**Hand-over note: FPV frame kit for a rental fleet**

I visited a firm that rents long-range FPV aircraft to film crews and flying courses. They want a frame kit for an ultralight 7-inch quadcopter. They fit their own motors, boards, cameras and battery. Renters crash the aircraft often, and the firm's own repair shop rebuilds them.

- **Volume and price:** 1,000 kits a year, at no more than €80 a kit.
- **Size:** the bare frame must lie in their 340 × 320 × 40 mm case tray.
- **Mass:** no more than 220 g with all its screws.
- **Propellers:** 178 mm, with at least 10 mm between neighbouring tips.
- **Loads:** 18 N of thrust from each motor. The aircraft flies at 1.2 kg, of which 0.7 kg is the battery on top.
- **Motors:** four M3 screws on any circle from 16 to 19 mm, a shaft clip up to 7 mm across, and leads that leave toward the body.
- **Boards:** three places, each taking the 30.5, 25.5 and 20 mm square patterns.
- **Flight camera:** 19 to 20 mm wide and high, held by M2 side screws, with its tilt adjustable up to 35°.
- **Action camera:** 28 × 28 mm pattern, M3, on top.
- **Battery and radio:** 20 mm straps, an XT60 plug on the battery lead, and two SMA antenna sockets.
- **Repair:** one set of arm spares must fit all four corners. A broken arm should be changed in 20 minutes, without soldering. The shop has straight hex keys only, no ball-end ones.
- **Environment:** outdoors at −10 to 40 °C, with dust and wet grass.

The choice of processes and suppliers is open.

**Design reasoning**

## What flight and crashes ask of the frame

Four motors give 4 × 18 = 72 N on a 1.2 kg aircraft. At full thrust the battery therefore presses on the frame with 72 × 0.7/1.2 = 42 N. Each arm is a cantilever with 18 N at its end. Crashes will exceed both loads, so the pieces that break must be cheap, alike and quick to reach.

## Placing four 178 mm discs

The front rotors stand at x = ±131.5, y = −94.5 and the rear ones at x = ±116, y = 94.5, with the nose toward −y. Front and rear axes are √(15.5² + 189²) = 189.6 mm apart, which leaves 11.6 mm between tips. Equal widths of ±116 would put the front discs' inner edges at x = 27, over body shoulders that reach x = 37. With the wider front pair, every disc clears the body plates by at least 4 mm in plan.

## An arm that is stiff upward and cheap to break

The options are compared in carbon sheet of 50 GPa, with the rotor 100 mm from the body joint.

| Arm | Result | Verdict |
|---|---|---|
| Flat bar, 16 × 5 mm | I = 16 × 5³/12 = 167 mm⁴; bends about 0.7 mm at 18 N, so it resonates near 100 Hz under a 60 g motor and propeller | too limp to stay clear of the hover range, and 16 mm wide in the downwash |
| One strut on edge, 3 mm thick | deep upward, only 3 mm thick sideways | limp sideways |
| Two struts on edge, as a triangle | chords alone give about 2,300 mm⁴ at mid length; each shows 3 mm to the downwash | chosen |

The struts meet at 31.5°. Their root tabs are 60.5 mm apart and their tip tabs 14.4 mm. All eight struts are the same piece and fit either way up.

A moulded one-piece frame needs a large tool and is scrapped whole after one broken arm, so it loses too.

## Two plates to hold the arm's couple

The thrust's moment is 18 × 100.3 = 1,805 N mm, or 1,805/(2 × cos 15.75°) = 938 N mm a strut. One 4 mm body plate would have to hold that within its own thickness, with over 230 N. Two 2 mm plates with a 25 mm gap have 27 mm between their centres, so each root tab carries 938/27 = 35 N. The gap also leaves 5 mm in all above and below a 20 mm camera.

A tab's end bears on 1.53 × 3 = 4.6 mm², so it sees 8 MPa. The strut's chords carry about 43 N near the root. Where a corner relief narrows one to 3.0 mm, that is 43/(3.0 × 3) = 5 MPa.

Two things keep the joints free of play:

- Tabs are 0.02 mm longer than their slots, a light press fit in the direction of the couple. Routing seldom holds this unaided, so the cutter's offset must be set on trial pieces. Carbon yields little, so these must also show that the top plate still lifts off by hand.
- The struts' shoulders stand 0.15 mm higher than the standoffs, both the 25 mm ones at the root and the 10 mm ones at the tip. The standoffs vary by ±0.05 mm, so the screws spring the plates onto the struts as long as routing holds the struts' depth to better than 0.1 mm. Shoulders 0.3 mm high at the root would double the clamping, to an estimated 420 MPa in the body plates. At the tip, a screw bends each mount plate by 0.075 mm between two tabs 14.4 mm apart, which puts roughly 6 × 50,000 × 2 × 0.075/14.4² = 220 MPa into it.

## Sheet and processes at 1,000 kits

The €80 limit and the steady use of spares speak for phenolic laminate; carbon and epoxy sheet costs several times as much. But a phenolic arm is estimated to resonate near 130 Hz, within the hover range: steady shaking can spoil the picture, but also crack an arm or upset the gyroscope, and drop 1.2 kg on a film crew or a class. Carbon is about seven times as stiff lengthwise, which lifts the estimate to √7 × 130 = about 340 Hz at best. Carbon struts alone could crush a phenolic plate's slots in a crash, so all the routed pieces are carbon.

Carbon also conducts. It can short a board or a lead, so both must be insulated from it, and it screens the antennas from below, so their range must be tried.

| Piece | Count | Material | Process and what it asks |
|---|---|---|---|
| Top and bottom plate | 1 each | carbon and epoxy sheet, 2 mm | drilled and routed; inside corners need a radius |
| Strut | 8 | carbon and epoxy sheet, 3 mm | routed, main fibres lengthwise |
| Motor plate, lower mount plate | 4 each | carbon and epoxy sheet, 2 mm | drilled and routed |
| Cage cheek | 2 | aluminium 7075-T6 | milled from both faces, drilled and tapped from both edges, anodised |
| Camera insert | 2 | silicone | compression moulded in a two-plate mould |

Routing needs no tool for each outline. A laser would burn the resin. Carbon dust conducts and harms the lungs, so the routing needs suction.

## Motor seats and a straight key

The motors drive the propellers directly, with their own bearings; the frame gives only the seat. Four radial slots, 3.2 mm wide, cover the 16 to 19 mm circles round an 8 mm bore. They are turned 27.5° from the arm, so that the leads face the body. This makes the plate handed, but it may be laid either face up, so one piece serves all corners.

The lower plate has a window for the key. Notches 2.8 mm wide line up with the motor slots and pass a straight 2 mm key, 2.31 mm over its corners, with 0.24 mm a side. The lower plate must lie the same face up as its motor plate.

## Holding two camera widths

Aluminium cheeks 4 mm thick join the two noses. Each holds a silicone insert with a pad and two ribs. The pads stand 20.2 mm apart and the ribs 18.4 mm, so a 19 mm camera is pinched by 0.3 mm a side and a 20 mm one by 0.8 mm. The camera's M2 × 8 screws and washers go in the kit's bag. Four press nuts under the top plate take the action camera; their flanges bear against its underside when the screws pull.

## Boards, leads and bought parts

The bottom plate has three board places at y = −60, −11 and 40, each drilled for all three squares. Curved slits put the middle stack's corner screws on leaves, which keep the plate's flexing out of the gyroscope. Rotor shake is left to the flight controller's own grommets.

Motor leads are tied along a strut and run in between the body plates. The battery lead drops through a 22 × 12 mm window. Two 7 mm holes take the antenna sockets, and three pairs of slots take the straps.

The kit's bag is also to hold the insulation, which isn't in the model yet: braided polyester sleeves for the motor and battery leads, and adhesive polyester film to lay on the bottom plate under each board. Under the middle stack the film is cut through along the slits, so that the leaves stay free.

Bought parts are 8 long and 12 short M3 standoffs, 16 M3 × 8, 24 M3 × 6 and 8 M2 × 5 button screws, and the four press nuts.

## Building it and changing an arm

1. Build each arm: lower plate, standoffs, two struts, motor plate.
2. Press the nuts into the top plate and button the inserts into the cheeks.
3. Screw the body standoffs and cheeks to the bottom plate.
4. Press the arms into the bottom plate. Each stands by its own tabs.
5. Lay the top plate on and draw it home crosswise. A screw sits 8 to 11 mm from each tab. All screws take medium threadlocker.

To change an arm, take out the top plate's 12 screws, lift the plate off, lift the arm, and take its mount apart. The boards stay put and the motor stays on its plate, so nothing is unsoldered.

## Check against the brief

| Target | Verdict |
|---|---|
| Tray 340 × 320 × 40 mm | met: 306 × 282 × 32.3 mm over the screw heads |
| 220 g | estimated at 204 g, of which 96.5 cm³ × 1.6 = 154 g is carbon sheet; the sleeves, film and camera screws in the bag add about 5 g; to be weighed |
| 10 mm between tips | met: 11.6 mm |
| 18 N a motor, 42 N from the battery | to be tested: struts and tabs are lightly stressed, but clamping alone puts an estimated 210 MPa into the body plates and 220 MPa into the mount plates, and up to twice that where the tolerances of struts and standoffs add up; the sheet's bending strength must be set against this before release |
| Motor, board, action camera, strap and antenna fits | met: motor slots for 16 to 19 mm and an 8 mm bore for the 7 mm clip; all three squares at each board place; nuts at 28 × 28 mm; 25 mm slots for 20 mm straps; 7 mm holes for 6.35 mm SMA threads |
| XT60 plug | about 16 × 8 mm, so it passes the bare 22 × 12 mm window; a strap in the rear slots covers most of that, so the straps must keep to the other two pairs or the window must move; to be tested with the battery on |
| Flight camera, 35° tilt | drawn for 40° in the front slots; to be tested with each camera |
| Spares fit all corners | met: all four arms use the same strut, plates, standoffs and screws |
| Arm change in 20 minutes, no soldering | no soldering needed; time to be tested |
| Straight keys | met with button-head M3 motor screws, which take the 2 mm key; cap heads need a 2.5 mm key, too big for the notches |
| Dust, wet grass, −10 to 40 °C | to be tested, above all the laminate's routed edges and the aluminium parts, which wet carbon can corrode where their anodising is scratched |
| €80 a kit | not costed, so quotes must come first; routing without dies and one insert mould for both sides serve it, but carbon sheet costs several times as much as phenolic, in the kit and in every spare |

Weak spots that I accept:

- A 300 N knock on a motor puts 300/18 × 8 = about 130 MPa on the tab ends. Harder crashes will break struts, the cheap spare; whether they go before the clamped plates must be tested.
- One broken strut still means lifting the top plate.
- A 20 mm camera goes in tightly and may want soapy water. This must be tried.

I don't accept an arm that resonates within the hover range. Before release the carbon arm's resonance must be measured clear of it, with motor and propeller on. Hover takes 2.9 N a motor, so at full thrust the rotors turn √(18/2.9) = 2.5 times as fast, near 2.5 × 130 = 325 Hz. That is close to the arm's estimated 340 Hz, itself a best case, so the arm may well resonate below full thrust. Deeper strut chords must be worked out, and the shaking must be measured up to full thrust too.

Nor do I accept that in a 19 mm camera the M2 × 8 screws reach only about 1 mm of thread before the silicone is squeezed. M2 × 10 would reach 3 mm, if the cameras' threads are deep enough; that must be checked and tried.

design.py (build123d, millimetres) builds the pieces and their assembly, and ends with product, the parts list, where each made piece names the folder of its shop programs. Its other words: bodies: what moves as one, the first standing still; joins: how the copies of a body hold; order: each copy with the way it comes from, and how far; carries: the load of its use; yearly: how many are made in a year; spec: the ratings, loads, sizes and flows of such a product; tools: tool points with their payload.

FILE: design.py
"""Ultralight 7-inch FPV quadcopter frame kit with on-edge truss arms. The nose points to -y."""

import math

from build123d import *


CARBON_SHEET = "T700 carbon and epoxy, matt 3K woven faces over 0/45/90 plies, 50 GPa along the piece"

# Sheet, gaps and fits
PLATE_T = 2
STRUT_T = 3
BODY_GAP = 25  # between the body plates
MOUNT_GAP = 10  # between the two plates of a motor mount
TAB_PLAY = 0.1  # a slot is this much wider than the strut's sheet
SLOT_W = STRUT_T + TAB_PLAY
TAB_GRIP = 0.02  # a tab is this much longer than its slot: a light press fit in the direction that carries the thrust's couple
SLOT_LEAD = 0.4  # chamfer on the flanks of the body plates' slots, on the inner face
ROOT_NIP, TIP_NIP = 0.15, 0.15  # struts stand this much higher than the standoffs, so that the screws spring the plates onto them
CORNER_R = 0.8  # smallest inside corner of a routed piece
M3_CLEAR = 3.2
M2_CLEAR = 2.2

# Bought hardware: thread, pitch, head diameter, head height, key size
M3_BUTTON = (3, 0.5, 5.7, 1.65, 2)  # ISO 7380
M2_BUTTON = (2, 0.4, 3.5, 1.3, 1.3)  # as sold; the standard starts at M3
BODY_SCREW_L = 8
MOUNT_SCREW_L = 6
CAGE_SCREW_L = 5
STANDOFF_D = 5
STANDOFF_TOLERANCE = 0.05  # on the length, either way
NUT_SHANK_D = 4.4  # over the knurl
NUT_GRIP = 0.2  # the knurl is this much larger than its hole
NUT_TEETH, NUT_TOOTH_H = 20, 0.2  # straight knurl
NUT_FLANGE_D, NUT_FLANGE_T = 6, 1

# Heights above the floor; the frame stands on its lower screw heads
BOTTOM_Z = M3_BUTTON[3]
MID_Z = BOTTOM_Z + PLATE_T + BODY_GAP / 2
TOP_Z = MID_Z + BODY_GAP / 2

# Arms of the aircraft's left side (+x): rotor axis, and the arm's angle from +x
FRONT_ARM = ((131.5, -94.5), -16)
REAR_ARM = ((116, 94.5), 25.5)
STRUT_SPREAD = 31.5  # between the two struts of an arm
STRUT_APEX = 7  # their centre lines cross this far beyond the rotor axis
TIP_TO_APEX = 26.5

# Strut, along its length from the middle of the root tab
STRUT_SPAN = 85  # to the middle of the tip tab
ROOT_TAB, TIP_TAB = 10, 7  # as long as their slots, before the grip
TAB_LEAD = 0.4  # rounded lead-in
HEEL, TOE = 4, 3  # the strut runs on past its tabs, so that each has a shoulder on both sides
TAPER_FROM, TAPER_TO = 11, 77
CHORD = 3.5
STRUT_WINDOWS = [  # corners: station, and 1 on the upper chord or -1 on the lower
    [(-1.5, 0.8), (-1.5, -1), (23.5, -1)],
    [(3, 1), (29.5, -1), (29.5, 1)],
    [(33, 1), (33, -1), (51, -1)],
    [(45, 1), (57.5, -1), (57.5, 1)],
    [(61, 1), (61, -1), (78, -1), (70, 1)],
]

# Motor mount plates, about the rotor axis with the arm along +x. Outlines are corners (x, y, radius).
MOUNT_HALF = [(12, 0, 22), (22.3, 21.8, 4), (-5.5, 10.5, 45), (-24.3, 14, 2.5), (-28.2, 0, 25)]
MOUNT_SCREW_R, MOUNT_SCREW_ANGLES = 20, (45, 180, -45)
MOTOR_BORE = 8
MOTOR_CIRCLES = (16, 19)  # M3 bolt circles of 22xx to 28xx motors
MOTOR_CLOCK = 27.5  # turns the motor's leads toward the body
DRIVER_WINDOW_HALF = [(8.3, 0, 28), (10, 9.5, 2.5), (-2, 6.2, 40), (-10.7, 6.3, 2)]  # in the lower plate
KEY_CLEAR = 2.8  # notches in that window pass a straight 2 mm hex key to every motor screw, since the shop has no ball-end key

# Body plates, +x half from nose to tail
NOSE_Y = -148.3
NOSE = [(0, -143.2, 21), (10.8, NOSE_Y, 2), (16.5, NOSE_Y, 1), (21, -137, 8), (19.2, -123, 78), (21.7, -106.5, 2.5), (37, -105, 2.5)]
MIDDLE_LOBE = [(45.3, -55.3, 2.5), (56.8, -36.5, 2.5)]
REAR_LOBE = [(51.5, 25.3, 2.5), (37.7, 41, 2.5)]
TAIL = [(20.8, 95.4, 6), (0, 91, 55)]
TOP_HALF = [
    *NOSE, (37, -85, 3), (31.3, -77, 25), (31.3, -49, 3), *MIDDLE_LOBE, (42.3, -25, 4), (42.3, -15.5, 6.5), (33.5, -13.3, 3.5),
    (31.8, 3, 23), *REAR_LOBE, (31.5, 40.7, 3.5), (31.5, 55.3, 4), (24.4, 65, 24), *TAIL,
]
BOTTOM_HALF = [
    *NOSE, (37, -83, 2.5), (25, -81.7, 3), (22.3, -66, 60), (22.5, -45, 4.5), *MIDDLE_LOBE, (33, -18.5, 23), (33, 4.5, 23),
    *REAR_LOBE, (24, 33, 2.5), (21.7, 55, 150), (23.6, 75, 40), *TAIL,
]
TAIL_POST_PITCH = 32
BODY_POSTS = [(29.5, -88.6), (41.8, -46), (35.4, 32.3), (TAIL_POST_PITCH / 2, 88.6)]
NOSE_WINDOW = [(6.6, -131.5, 2), (6.8, -120, 60), (8.4, -104.7, 2.5)]

# Top plate
TOP_CENTRE_WINDOWS = [
    [(15.2, -86.5, CORNER_R), (15.2, -78, 2), (0, -58.3, 1)],
    [(0, -41.8, 1), (11.4, -27, 1), (0, -17.7, 1)],
]
TOP_SIDE_WINDOWS = [
    [(15.3, -61.5, 1), (15.3, -38.8, 1), (6.4, -50.3, CORNER_R)],
    [(17.3, -14.4, 1), (17.3, 2.2, 1), (6.8, -6.1, CORNER_R)],
]
STRAP_SLOT, STRAP_X, STRAP_YS = (25, 4), 25.4, (-56.5, -6, 43.5)  # for 20 mm battery straps
ANTENNA_D, ANTENNA_AT = 7, (35, -21.5)  # SMA bulkhead socket
LEAD_WINDOW, LEAD_WINDOW_Y = (22, 12, 5.5), 38.5  # passes an XT60 battery plug
VENT_W = 2.2
CHEVRON = [(8.7, 21.8), (0, 10.5)]  # vent
CHEVRON_HOLE_Y = 19.8
VENT_L, VENT_Y, VENT_PITCH = 21, 60.3, 4.7
ACTION_CAMERA, ACTION_CAMERA_Y = 28, -116.2  # 28 x 28 M3 action camera mount

# Bottom plate
BOARD_PATTERNS = [(30.5, M3_CLEAR), (25.5, M2_CLEAR), (20, M2_CLEAR)]  # standard flight stack squares
FRONT_BAY_Y, STACK_Y, REAR_BAY_Y = -60, -11, 40
BOTTOM_CENTRE_WINDOWS = [
    [(13, -80.5, 1), (0, -68.3, 1)],
    [(0, -51.7, 1), (13, -39.3, 1)],
    [(11.5, 20.5, 1), (0, 31.5, 1)],
    [(0, 48.5, 1), (12, 59.5, 2), (12.7, 69.5, 2)],
]
BRACE_WINDOW = [(8.3, 0, 1), (16, -7.5, 1), (16, 7.5, 1)]  # beside each bay's cross brace
# The slits keep the plate's flexing out of the stack; the flight controller rides on its own M3 silicone grommets, which damp the rotors' shake.
SLIT_W, SLIT_R, SLIT_END = 1.8, 5, (7.7, 18.3)  # round each corner of the stack

# Camera cage, drawn flat: x along the frame, y up from mid height
CHEEK_T, CHEEK_X = 4, 13.5
CHEEK_NOSE_Y = -150.3  # centre of the round front
CHEEK_STEP = 0.2  # gap ahead of the plates' noses
CHEEK_EDGE = 0.4
CHEEK_BEVEL_R, CHEEK_BEVEL_SLOPE = 13.5, 0.1  # beyond this radius about the plates' noses, both faces fall toward the rim
CHEEK_CORNER_R = 1.1  # smallest inside corner
CAGE_SCREW_YS = (-144.2, -136)
CAGE_THREAD_L, CAGE_DRILL_L = 3.8, 4.6
CHEEK_HEEL, CHEEK_FOOT = 16.8, -9.2  # rear end; top of the foot
CHEEK_BACK = [
    (CHEEK_HEEL, -BODY_GAP / 2, 0.6), (CHEEK_HEEL, CHEEK_FOOT, 0.6), (10.6, CHEEK_FOOT, CHEEK_CORNER_R), (14.8, -2.5, 9),
    (13.8, 5.3, CHEEK_CORNER_R), (CHEEK_HEEL, 6.8, 1), (CHEEK_HEEL, BODY_GAP / 2, 0.6),  # boss for the upper screws
]
CHEEK_WINDOW = [(3, CHEEK_FOOT), (8.3, CHEEK_FOOT), (11.5, -4.2), (6.7, -4.2)]
CHEEK_SLOT = [(-1.5, -9), (2.3, -5)]
CHEEK_SLOT_W = 2.4

# Camera insert, about its front slot. It is symmetric about its x axis, so that one piece fits either cheek.
INSERT_AT, INSERT_TILT = (0, 2.2), -6.5  # in the cheek
INSERT_SEAT_HALF = [(11.6, 3.5, 3.2), (-5.7, 5, 4.3)]
INSERT_PAD_HALF = [(13.5, 5.5, 5), (-10.7, 8.5, 7)]  # upper and lower edge
INSERT_LIP_T, INSERT_LIP_LAP, INSERT_LIP_LEAD = 0.8, 0.7, 0.4
INSERT_SQUEEZE = 0.2  # the waist is this much larger all round than its seat
CAMERA_WIDTHS = (19, 20)  # micro FPV cameras
CAMERA_PLAY = 0.1  # a side, between the pads and the wider camera
CAMERA_PINCH = 0.3  # a side, by which the ribs press on the narrower camera and keep its tilt
INSERT_PAD_T = CHEEK_X - CHEEK_T / 2 - max(CAMERA_WIDTHS) / 2 - CAMERA_PLAY
RIB_H = (max(CAMERA_WIDTHS) - min(CAMERA_WIDTHS)) / 2 + CAMERA_PLAY + CAMERA_PINCH
RIB_FROM, RIB_TO, RIB_RAMP, RIB_W, RIB_Y = -2.5, 8, 2, 1, 5.2  # two ribs on the pad, ramped at both ends
# The camera goes in with two M2 x 8 screws on ISO 7089 washers, 5 across, from the kit's bag; in the front slot it tilts up 40 degrees
CAMERA_SLOT, CAMERA_SLOT_AT = (4.5, M2_CLEAR), [(0, 0), (6.3, 0)]


def mirrored(half):
    """The whole list of corners or places from its +x half."""
    return [*half, *((-x, *rest) for x, *rest in reversed(half) if x)]


def folded(half):
    """The whole list of corners from its +y half."""
    return [*half, *((x, -y, radius) for x, y, radius in reversed(half) if y)]


def rounded(corners):
    """A polygon from corners (x, y, radius)."""
    with BuildSketch() as shape:
        with BuildLine():
            Polyline([corner[:2] for corner in corners], close=True)
        make_face()
        for x, y, radius in corners:
            if radius:
                fillet(shape.vertices().sort_by_distance((x, y))[0], radius)
    face = shape.face()
    return face if face.normal_at().Z > 0 else -face


def both_sides(corners):
    """A rounded polygon and its twin across the centre line."""
    return [rounded([(side * x, y, radius) for x, y, radius in corners]) for side in (1, -1)]


def tab_slot(tab):
    """The slot for a strut's tab, with a round relief in each corner."""
    with BuildSketch() as slot:
        Rectangle(tab, SLOT_W)
        with GridLocations(tab - 2 * CORNER_R, SLOT_W, 2, 2):
            Circle(CORNER_R)
    return slot.sketch


def slot_mouth():
    """The lead-in of a body plate's slot, from relief to relief."""
    with BuildPart() as mouth:
        with BuildSketch(Plane.YZ):
            half = [(SLOT_W / 2 - SLOT_LEAD, PLATE_T - 2 * SLOT_LEAD), (SLOT_W / 2 + SLOT_LEAD, PLATE_T)]
            Polygon(*mirrored(half), align=None)
        extrude(amount=ROOT_TAB / 2 - CORNER_R, both=True)
    return mouth.part


def arm_place(arm, side):
    (x, y), angle = arm
    return Pos(side * x, y) * Rot(Z=angle if side > 0 else 180 - angle)


ARMS = [arm_place(arm, side) for arm in (FRONT_ARM, REAR_ARM) for side in (1, -1)]
TIPS = [Pos(STRUT_APEX, 0) * Rot(Z=hand * STRUT_SPREAD / 2) * Pos(-TIP_TO_APEX, 0) for hand in (1, -1)]
ROOTS = [arm * tip * Pos(-STRUT_SPAN, 0) for arm in ARMS for tip in TIPS]
MOUNT_POSTS = [(MOUNT_SCREW_R * math.cos(math.radians(a)), MOUNT_SCREW_R * math.sin(math.radians(a))) for a in MOUNT_SCREW_ANGLES]
CAGE_SCREWS = mirrored([(CHEEK_X, y) for y in CAGE_SCREW_YS])
PRESS_NUTS = mirrored([(ACTION_CAMERA / 2, ACTION_CAMERA_Y + way * ACTION_CAMERA / 2) for way in (-1, 1)])
INSERT_PLACE = Pos(*INSERT_AT) * Rot(Z=INSERT_TILT)


def body_plate(half, windows):
    """What both body plates have: an outline, windows, the struts' slots and the screw holes."""
    slot = tab_slot(ROOT_TAB)
    faces = [rounded(mirrored(corners)) for corners in (half, NOSE_WINDOW, *windows)]
    with BuildSketch() as plate:
        add(faces[0])
        add(faces[1:], mode=Mode.SUBTRACT)
        with Locations(*ROOTS):
            add(slot, mode=Mode.SUBTRACT)
        with Locations(*mirrored(BODY_POSTS)):
            Circle(M3_CLEAR / 2, mode=Mode.SUBTRACT)
        with Locations(*CAGE_SCREWS):
            Circle(M2_CLEAR / 2, mode=Mode.SUBTRACT)
    return plate.sketch


def make_top_plate():
    """Drawn with its inner face up."""
    blank, mouth = body_plate(TOP_HALF, TOP_CENTRE_WINDOWS), slot_mouth()
    side_windows = [face for corners in TOP_SIDE_WINDOWS for face in both_sides(corners)]
    with BuildPart() as plate:
        with BuildSketch():
            add(blank)
            add(side_windows, mode=Mode.SUBTRACT)
            with Locations(*mirrored([(STRAP_X, y) for y in STRAP_YS])):
                SlotOverall(*STRAP_SLOT, rotation=90, mode=Mode.SUBTRACT)
            with Locations(*mirrored([ANTENNA_AT])):
                Circle(ANTENNA_D / 2, mode=Mode.SUBTRACT)
            with Locations((0, LEAD_WINDOW_Y)):
                RectangleRounded(*LEAD_WINDOW, mode=Mode.SUBTRACT)
            with BuildLine(mode=Mode.PRIVATE) as chevron:
                FilletPolyline(mirrored(CHEVRON), radius=VENT_W)
            SlotArc(chevron.wire(), VENT_W, mode=Mode.SUBTRACT)
            with Locations((0, VENT_Y)), GridLocations(0, VENT_PITCH, 1, 3):
                SlotOverall(VENT_L, VENT_W, mode=Mode.SUBTRACT)
        extrude(amount=PLATE_T)
        with Locations(*ROOTS):
            add(mouth, mode=Mode.SUBTRACT)
        with Locations((0, CHEVRON_HOLE_Y)):
            Hole(M3_CLEAR / 2)
        with Locations(*PRESS_NUTS):
            Hole((NUT_SHANK_D - NUT_GRIP) / 2)
    return plate.part


def isolator_slit():
    """Curls round one corner screw of the flight stack, so that the screw stands on a leaf."""
    corner = Vector(1, 1) * BOARD_PATTERNS[0][0] / 2
    start = Vector(*SLIT_END)
    reach = start - corner
    turn = math.degrees(math.acos(SLIT_R / reach.length))
    touch = corner + reach.normalized().rotate(Axis.Z, -turn) * SLIT_R
    with BuildSketch() as slit:
        with BuildLine(mode=Mode.PRIVATE) as path:
            Line(start, touch)
            ThreePointArc(touch, corner + corner.normalized() * SLIT_R, (touch.Y, touch.X))
            Line((touch.Y, touch.X), (start.Y, start.X))
        SlotArc(path.wire(), SLIT_W)
    return slit.sketch


def make_bottom_plate():
    blank, mouth = body_plate(BOTTOM_HALF, BOTTOM_CENTRE_WINDOWS), slot_mouth()
    brace_windows, slit = both_sides(BRACE_WINDOW), isolator_slit()
    with BuildPart() as plate:
        with BuildSketch():
            add(blank)
            with Locations((0, FRONT_BAY_Y), (0, REAR_BAY_Y)):
                add(brace_windows, mode=Mode.SUBTRACT)
            with Locations((0, STACK_Y)), PolarLocations(0, 4):
                add(slit, mode=Mode.SUBTRACT)
        extrude(amount=PLATE_T)
        with Locations(*ROOTS):
            add(mouth, mode=Mode.SUBTRACT)
        for square, hole in BOARD_PATTERNS:
            with Locations((0, FRONT_BAY_Y), (0, STACK_Y), (0, REAR_BAY_Y)), GridLocations(square, square, 2, 2):
                Hole(hole / 2)
    return plate.part


def strut_half_depth(station):
    share = min(max((station - TAPER_FROM) / (TAPER_TO - TAPER_FROM), 0), 1)
    return ((1 - share) * (BODY_GAP + ROOT_NIP) + share * (MOUNT_GAP + TIP_NIP)) / 2


def strut_tab(station, slot, gap):
    """The corners of an upper tab from shoulder to shoulder, and the centres of the reliefs beside it."""
    shoulder, top = strut_half_depth(station), gap / 2 + PLATE_T
    start, end = (station + way * (slot + TAB_GRIP) / 2 for way in (-1, 1))
    corners = [(start, shoulder, 0), (start, top, TAB_LEAD), (end, top, TAB_LEAD), (end, shoulder, 0)]
    return corners, [(start - CORNER_R, shoulder), (end + CORNER_R, shoulder)]


def make_strut():
    root, tip = strut_half_depth(0), strut_half_depth(STRUT_SPAN)
    root_tab, root_reliefs = strut_tab(0, ROOT_TAB, BODY_GAP)
    tip_tab, tip_reliefs = strut_tab(STRUT_SPAN, TIP_TAB, MOUNT_GAP)
    upper = [(-ROOT_TAB / 2 - HEEL, root, 0), *root_tab, (TAPER_FROM, root, 0), (TAPER_TO, tip, 5), *tip_tab, (STRUT_SPAN + TIP_TAB / 2 + TOE, tip, 0)]
    outline = rounded(folded(upper))
    windows = [rounded([(x, chord * (strut_half_depth(x) - CHORD), CORNER_R) for x, chord in corners]) for corners in STRUT_WINDOWS]
    with BuildPart() as strut:
        with BuildSketch():
            add(outline)
            add(windows, mode=Mode.SUBTRACT)
            with Locations(*((x, edge * y) for x, y in root_reliefs + tip_reliefs for edge in (1, -1))):
                Circle(CORNER_R, mode=Mode.SUBTRACT)  # the reliefs go into the shoulders only, so that the tabs' ends bear whole
        extrude(amount=STRUT_T / 2, both=True)
    return strut.part


def mount_plate():
    """What both plates of a motor mount have: the outline, the struts' slots and the screw holes."""
    outline, slot = rounded(folded(MOUNT_HALF)), tab_slot(TIP_TAB)
    with BuildSketch() as plate:
        add(outline)
        with Locations(*TIPS):
            add(slot, mode=Mode.SUBTRACT)
        with Locations(*MOUNT_POSTS):
            Circle(M3_CLEAR / 2, mode=Mode.SUBTRACT)
    return plate.sketch


def motor_slots(width):
    """Four radial slots, from the small bolt circle to the large."""
    small, large = MOTOR_CIRCLES
    with BuildSketch() as slots, PolarLocations((small + large) / 4, 4, start_angle=MOTOR_CLOCK):
        SlotCenterToCenter((large - small) / 2, width)
    return slots.sketch


def make_motor_plate():
    blank, screw_slots = mount_plate(), motor_slots(M3_CLEAR)
    with BuildPart() as plate:
        with BuildSketch():
            add(blank)
            add(screw_slots, mode=Mode.SUBTRACT)
        extrude(amount=PLATE_T / 2, both=True)
        Hole(MOTOR_BORE / 2)
    return plate.part


def make_lower_mount_plate():
    blank, window, key_slots = mount_plate(), rounded(folded(DRIVER_WINDOW_HALF)), motor_slots(KEY_CLEAR)
    with BuildPart() as plate:
        with BuildSketch():
            add(blank)
            add(window, mode=Mode.SUBTRACT)
            add(key_slots, mode=Mode.SUBTRACT)
        extrude(amount=PLATE_T / 2, both=True)
    return plate.part


def cheek_profile():
    seat, radius = BODY_GAP / 2, BODY_GAP / 2 + PLATE_T
    step = NOSE_Y - CHEEK_STEP - CHEEK_NOSE_Y
    back = rounded([(step, -seat, 0), *CHEEK_BACK, (step, seat, 0)])
    openings = [INSERT_PLACE * rounded(folded(INSERT_SEAT_HALF)), rounded([(x, y, CHEEK_CORNER_R) for x, y in CHEEK_WINDOW])]
    relief = CHEEK_CORNER_R / math.sqrt(2)
    with BuildSketch() as profile:
        with BuildLine():
            Polyline((0, radius), (step, radius), (step, -radius), (0, -radius))
            ThreePointArc((0, -radius), (-radius, 0), (0, radius))
        make_face()
        add(back)
        with Locations((step + relief, seat + relief), (step + relief, -seat - relief)):  # reliefs for the plates' noses
            Circle(CHEEK_CORNER_R, mode=Mode.SUBTRACT)
        add(openings, mode=Mode.SUBTRACT)
        SlotArc(Edge.make_line(*CHEEK_SLOT), CHEEK_SLOT_W, mode=Mode.SUBTRACT)
    return profile.sketch


def make_cage_cheek():
    profile, nose = cheek_profile(), NOSE_Y - CHEEK_NOSE_Y
    past_rim = nose + BODY_GAP / 2 + PLATE_T + 1
    fall = CHEEK_BEVEL_SLOPE * (past_rim - CHEEK_BEVEL_R)
    with BuildPart() as cheek:
        extrude(profile, amount=CHEEK_T)
        chamfer([e for e in cheek.edges().filter_by(GeomType.CIRCLE) if e.radius > BODY_GAP / 2], CHEEK_EDGE)
        for face, inward in ((0, 1), (CHEEK_T, -1)):
            with BuildSketch(Plane.YZ.offset(nose)):
                Polygon((CHEEK_BEVEL_R, face), (past_rim, face), (past_rim, face + inward * fall), align=None)
            revolve(axis=Axis((nose, 0, 0), (0, 0, 1)), revolution_arc=180, mode=Mode.SUBTRACT)
        for edge in (1, -1):
            with Locations(*(Plane((y - CHEEK_NOSE_Y, edge * BODY_GAP / 2, CHEEK_T / 2), z_dir=(0, edge, 0)) for y in CAGE_SCREW_YS)):
                Hole(M2_BUTTON[0] / 2, CAGE_THREAD_L)
                Hole((M2_BUTTON[0] - M2_BUTTON[1]) / 2, CAGE_DRILL_L)
    return cheek.part


def make_camera_insert():
    pad, seat = rounded(folded(INSERT_PAD_HALF)), rounded(folded(INSERT_SEAT_HALF)).outer_wire()
    waist, lip = (Face(seat.offset_2d(beyond)) for beyond in (INSERT_SQUEEZE, INSERT_LIP_LAP))
    crest = -INSERT_PAD_T - RIB_H
    with BuildPart() as insert:
        for outline, low, thickness in ((pad, -INSERT_PAD_T, INSERT_PAD_T), (waist, 0, CHEEK_T), (lip, CHEEK_T, INSERT_LIP_T)):
            with BuildSketch(Plane.XY.offset(low)):
                add(outline)
            extrude(amount=thickness)
        chamfer(insert.edges().group_by(Axis.Z)[-1], INSERT_LIP_LEAD)
        with BuildSketch(Plane.XZ.offset(RIB_Y), Plane.XZ.offset(-RIB_Y)):
            Polygon((RIB_FROM, -INSERT_PAD_T), (RIB_FROM + RIB_RAMP, crest), (RIB_TO - RIB_RAMP, crest), (RIB_TO, -INSERT_PAD_T), align=None)
        extrude(amount=RIB_W / 2, both=True)
        with BuildSketch(), Locations(*CAMERA_SLOT_AT):
            SlotOverall(*CAMERA_SLOT)
        extrude(amount=CHEEK_T + INSERT_LIP_T, both=True, mode=Mode.SUBTRACT)
    return insert.part


def make_button_screw(size, length):
    thread, pitch, head_d, head_h, key = size
    rim, crown, lead = 0.15 * head_h, 0.62 * key, 0.7 * pitch
    with BuildPart() as screw:
        with BuildSketch(Plane.XZ):
            with BuildLine():
                Polyline((head_d / 2, rim), (head_d / 2, 0), (thread / 2, 0), (thread / 2, lead - length), (thread / 2 - lead, -length), (0, -length), (0, head_h), (crown, head_h))
                RadiusArc((crown, head_h), (head_d / 2, rim), 0.55 * head_d)
            make_face()
        revolve(axis=Axis.Z)
        with BuildSketch(Plane.XY.offset(head_h)):
            RegularPolygon(key / 2, 6, major_radius=False)
        extrude(amount=-0.65 * head_h, mode=Mode.SUBTRACT)
    return screw.part


def make_standoff(length):
    with BuildPart() as standoff:
        with BuildSketch():
            Circle(STANDOFF_D / 2)
            Circle(M3_BUTTON[0] / 2, mode=Mode.SUBTRACT)
        extrude(amount=length)
        chamfer(standoff.edges().filter_by(GeomType.CIRCLE), 0.2)
    return standoff.part


def make_press_nut():
    with BuildPart() as nut:
        with BuildSketch():
            Circle(NUT_SHANK_D / 2)
        extrude(amount=PLATE_T)
        chamfer(nut.edges().group_by(Axis.Z)[-1], 0.3)
        with BuildSketch(), PolarLocations(NUT_SHANK_D / 2, NUT_TEETH):
            RegularPolygon(NUT_TOOTH_H, 4)
        extrude(amount=PLATE_T, mode=Mode.SUBTRACT)
        with BuildSketch():
            Circle(NUT_FLANGE_D / 2)
        extrude(amount=-NUT_FLANGE_T)
        Hole(M3_BUTTON[0] / 2)
    return nut.part


OVER = Rot(X=180)
STRUT_WAYS = (1, 1, 1, 1, -1, -1, 1, -1)  # a strut fits either way up
PLATE_WAYS = (Rot(), OVER, OVER, Rot())  # both plates of a mount lie with the lead side toward the body
BLACK_MOUNT_POSTS, BLACK_CAGE_POSTS = (6, 8, 11), (0, 3)  # posts whose upper screw is black

if __name__ == "__main__":
    strut, motor_plate, lower_plate = make_strut(), make_motor_plate(), make_lower_mount_plate()
    cheek, camera_insert, press_nut = make_cage_cheek(), make_camera_insert(), make_press_nut()
    body_standoff, mount_standoff = make_standoff(BODY_GAP), make_standoff(MOUNT_GAP)
    body_screw, mount_screw = make_button_screw(M3_BUTTON, BODY_SCREW_L), make_button_screw(M3_BUTTON, MOUNT_SCREW_L)
    cage_screw = make_button_screw(M2_BUTTON, CAGE_SCREW_L)

    body_posts = [Pos(x, y, MID_Z) for x, y in mirrored(BODY_POSTS)]
    mount_posts = [arm * Pos(x, y, MID_Z) for arm in ARMS for x, y in MOUNT_POSTS]
    cage_posts = [Pos(x, y, MID_Z) for x, y in CAGE_SCREWS]
    body_head, mount_head = Pos(Z=BODY_GAP / 2 + PLATE_T), Pos(Z=MOUNT_GAP / 2 + PLATE_T)
    left, right = (Pos(side * CHEEK_X - CHEEK_T / 2, CHEEK_NOSE_Y, MID_Z) * Plane.YZ.location for side in (1, -1))

    assembly = Compound(children=[
        Pos(Z=BOTTOM_Z) * make_bottom_plate(),  # Bottom plate-1
        Pos(Z=TOP_Z + PLATE_T) * Rot(Y=180) * make_top_plate(),  # Top plate-1
        *[root * Pos(Z=MID_Z) * Rot(X=90 * way) * strut for root, way in zip(ROOTS, STRUT_WAYS)],  # Strut
        *[arm * Pos(Z=MID_Z + (MOUNT_GAP + PLATE_T) / 2) * way * motor_plate for arm, way in zip(ARMS, PLATE_WAYS)],  # Motor plate
        *[arm * Pos(Z=MID_Z - (MOUNT_GAP + PLATE_T) / 2) * way * lower_plate for arm, way in zip(ARMS, PLATE_WAYS)],  # Lower mount plate
        *[place * cheek for place in (left, right)],  # Cage cheek
        left * INSERT_PLACE * camera_insert,  # Camera insert-1
        right * INSERT_PLACE * Pos(Z=CHEEK_T) * OVER * camera_insert,  # Camera insert-2
        *[post * Pos(Z=-BODY_GAP / 2) * body_standoff for post in body_posts],  # Body standoff
        *[post * Pos(Z=-MOUNT_GAP / 2) * mount_standoff for post in mount_posts],  # Mount standoff
        *[post * way * body_head * body_screw for way in (OVER, Rot()) for post in body_posts],  # Body screw
        *[post * OVER * mount_head * mount_screw for post in mount_posts],  # Mount screw
        *[post * mount_head * mount_screw for k, post in enumerate(mount_posts) if k not in BLACK_MOUNT_POSTS],  # Mount screw
        *[mount_posts[k] * mount_head * mount_screw for k in BLACK_MOUNT_POSTS],  # Black mount screw
        *[post * OVER * body_head * cage_screw for post in cage_posts],  # Cage screw
        *[post * body_head * cage_screw for k, post in enumerate(cage_posts) if k not in BLACK_CAGE_POSTS],  # Cage screw
        *[cage_posts[k] * body_head * cage_screw for k in BLACK_CAGE_POSTS],  # Black cage screw
        *[Pos(x, y, TOP_Z) * press_nut for x, y in PRESS_NUTS],  # Press nut
    ])

UP, DOWN = [0, 0, 1], [0, 0, -1]
CARBON = "#353639 plastic"
BLACK_ANODISED, GREY_ANODISED = "black anodised", "dark grey anodised"
THRUST = 18  # newtons from one 2806.5 motor
BATTERY_KG = 0.7  # six-cell long-range pack
FLYING_KG = 1.2  # with motors, boards, cameras and that pack


def copies(piece, first, last):
    return [f"{piece}-{n}" for n in range(first, last + 1)]


def thread(size, male, start, end):
    return [{"male": male, "d": size[0], "pitch": size[1], "from": [0, 0, start], "to": [0, 0, end]}]


def bought_standoff(length):
    return {"bought": f"aluminium round standoff M3 x {length}, threaded, outside {STANDOFF_D}, length +-{STANDOFF_TOLERANCE}",
            "material": "aluminium", "finish": GREY_ANODISED, "threads": thread(M3_BUTTON, False, 0, length)}


def bought_cage_screw(finish):
    return {"bought": f"button head socket screw M2 x {CAGE_SCREW_L}", "material": "steel", "finish": finish,
            "threads": thread(M2_BUTTON, True, 0, -CAGE_SCREW_L)}


def arm_steps(arm):
    posts = range(3 * arm, 3 * arm + 3)
    bright = [k for k in range(12) if k not in BLACK_MOUNT_POSTS]
    upper = [f"Mount screw-{13 + bright.index(k)}" if k in bright else f"Black mount screw-{1 + BLACK_MOUNT_POSTS.index(k)}" for k in posts]
    return {"group": f"arm {arm + 1}", "steps": [
        {"put": [f"Lower mount plate-{arm + 1}"]},
        {"put": [f"Mount standoff-{k + 1}" for k in posts], "from": UP, "travel": 15},
        {"put": [f"Mount screw-{k + 1}" for k in posts], "from": DOWN, "travel": 15},
        {"put": copies("Strut", 2 * arm + 1, 2 * arm + 2), "from": UP, "travel": 20},
        {"put": [f"Motor plate-{arm + 1}"], "from": UP, "travel": 15},
        {"put": upper, "from": UP, "travel": 15},
    ]}


product = {
    "name": "Ultralight 7-inch FPV quadcopter frame",
    "yearly": 1000,
    "pieces": {
        "Top plate": {"folder": "top_plate", "material": CARBON_SHEET, "finish": CARBON},
        "Bottom plate": {"folder": "bottom_plate", "material": CARBON_SHEET, "finish": CARBON},
        "Strut": {"folder": "strut", "material": CARBON_SHEET, "finish": CARBON},
        "Motor plate": {"folder": "motor_plate", "material": CARBON_SHEET, "finish": CARBON},
        "Lower mount plate": {"folder": "lower_mount_plate", "material": CARBON_SHEET, "finish": CARBON},
        "Cage cheek": {"folder": "cage_cheek", "material": "aluminium 7075-T6", "finish": BLACK_ANODISED,
                       "threads": [{"male": False, "d": M2_BUTTON[0], "pitch": M2_BUTTON[1], "from": [y - CHEEK_NOSE_Y, edge * BODY_GAP / 2, CHEEK_T / 2],
                                    "to": [y - CHEEK_NOSE_Y, end, CHEEK_T / 2]}
                                   for edge, end in ((1, BODY_GAP / 2 - CAGE_THREAD_L), (-1, CHEEK_FOOT)) for y in CAGE_SCREW_YS]},
        "Camera insert": {"folder": "camera_insert", "material": "silicone", "finish": "black rubber"},
        "Body standoff": bought_standoff(BODY_GAP),
        "Mount standoff": bought_standoff(MOUNT_GAP),
        "Body screw": {"bought": f"ISO7380 M3x{BODY_SCREW_L}", "material": "steel", "finish": "bronze"},  # a bronze-toned coat on steel
        "Mount screw": {"bought": f"ISO7380 M3x{MOUNT_SCREW_L}", "material": "steel", "finish": "nickel"},
        "Black mount screw": {"bought": f"ISO7380 M3x{MOUNT_SCREW_L}", "material": "steel", "finish": "blackened steel"},
        "Cage screw": bought_cage_screw("bronze"),
        "Black cage screw": bought_cage_screw("blackened steel"),
        "Press nut": {"bought": f"knurled press nut M3 for {PLATE_T} mm laminate", "material": "steel", "finish": "blackened steel",
                      "threads": thread(M3_BUTTON, False, -NUT_FLANGE_T, PLATE_T)},
    },
    "bodies": {"frame": ["Bottom plate-1"]},
    "joins": [  # the screws also spring the plates onto the struts' shoulders, and go in with medium threadlocker
        *([nut, "Top plate-1", "press"] for nut in copies("Press nut", 1, 4)),
        *([f"Strut-{2 * arm - k}", plate, "press"] for arm in range(1, 5) for k in (1, 0)
          for plate in ("Bottom plate-1", "Top plate-1", f"Lower mount plate-{arm}", f"Motor plate-{arm}")),
        ["Camera insert-1", "Cage cheek-1", "snap"],
        ["Camera insert-2", "Cage cheek-2", "snap"],
    ],
    "order": [
        *(arm_steps(arm) for arm in range(4)),
        {"group": "left cheek", "steps": [{"put": ["Cage cheek-1"]}, {"put": ["Camera insert-1"], "from": [-1, 0, 0], "travel": 10}]},
        {"group": "right cheek", "steps": [{"put": ["Cage cheek-2"]}, {"put": ["Camera insert-2"], "from": [1, 0, 0], "travel": 10}]},
        {"group": "top", "steps": [{"put": ["Top plate-1"]}, {"put": copies("Press nut", 1, 4), "from": DOWN, "travel": 10}]},
        {"put": ["Bottom plate-1"]},
        {"put": copies("Body standoff", 1, 8), "from": UP, "travel": 20},
        {"put": copies("Body screw", 1, 8), "from": DOWN, "travel": 15},
        {"put": ["@left cheek"], "from": UP, "travel": 20},
        {"put": ["@right cheek"], "from": UP, "travel": 20},
        {"put": copies("Cage screw", 1, 4), "from": DOWN, "travel": 15},
        *({"put": [f"@arm {arm}"], "from": UP, "travel": 35} for arm in range(1, 5)),  # pressed in, each arm stands by its own tabs
        {"put": ["@top"], "from": UP, "travel": 25},  # the screw beside each tab draws it home
        {"put": copies("Body screw", 9, 16), "from": UP, "travel": 15},
        {"put": [*copies("Cage screw", 5, 6), *copies("Black cage screw", 1, 2)], "from": UP, "travel": 15},
    ],
    "tools": [{"on": "Top plate-1", "at": [0, STRAP_YS[1], TOP_Z + PLATE_T], "payload_kg": BATTERY_KG}],
    "carries": [{"on": ["Top plate-1"], "newtons": round(len(ARMS) * THRUST * BATTERY_KG / FLYING_KG)}],  # the battery at full thrust
    "spec": {
        "grams": 204,
        "size": [306, 282, 32],
        "mates": [["Top plate-1", f"holes {ACTION_CAMERA}"], *(["Bottom plate-1", f"holes {square}"] for square, _ in BOARD_PATTERNS),
                  *(["Motor plate-1", f"PCD {circle}"] for circle in MOTOR_CIRCLES)],
        "loads": [{"on": plate, "newtons": THRUST, "way": UP} for plate in copies("Motor plate", 1, 4)],
    },
}
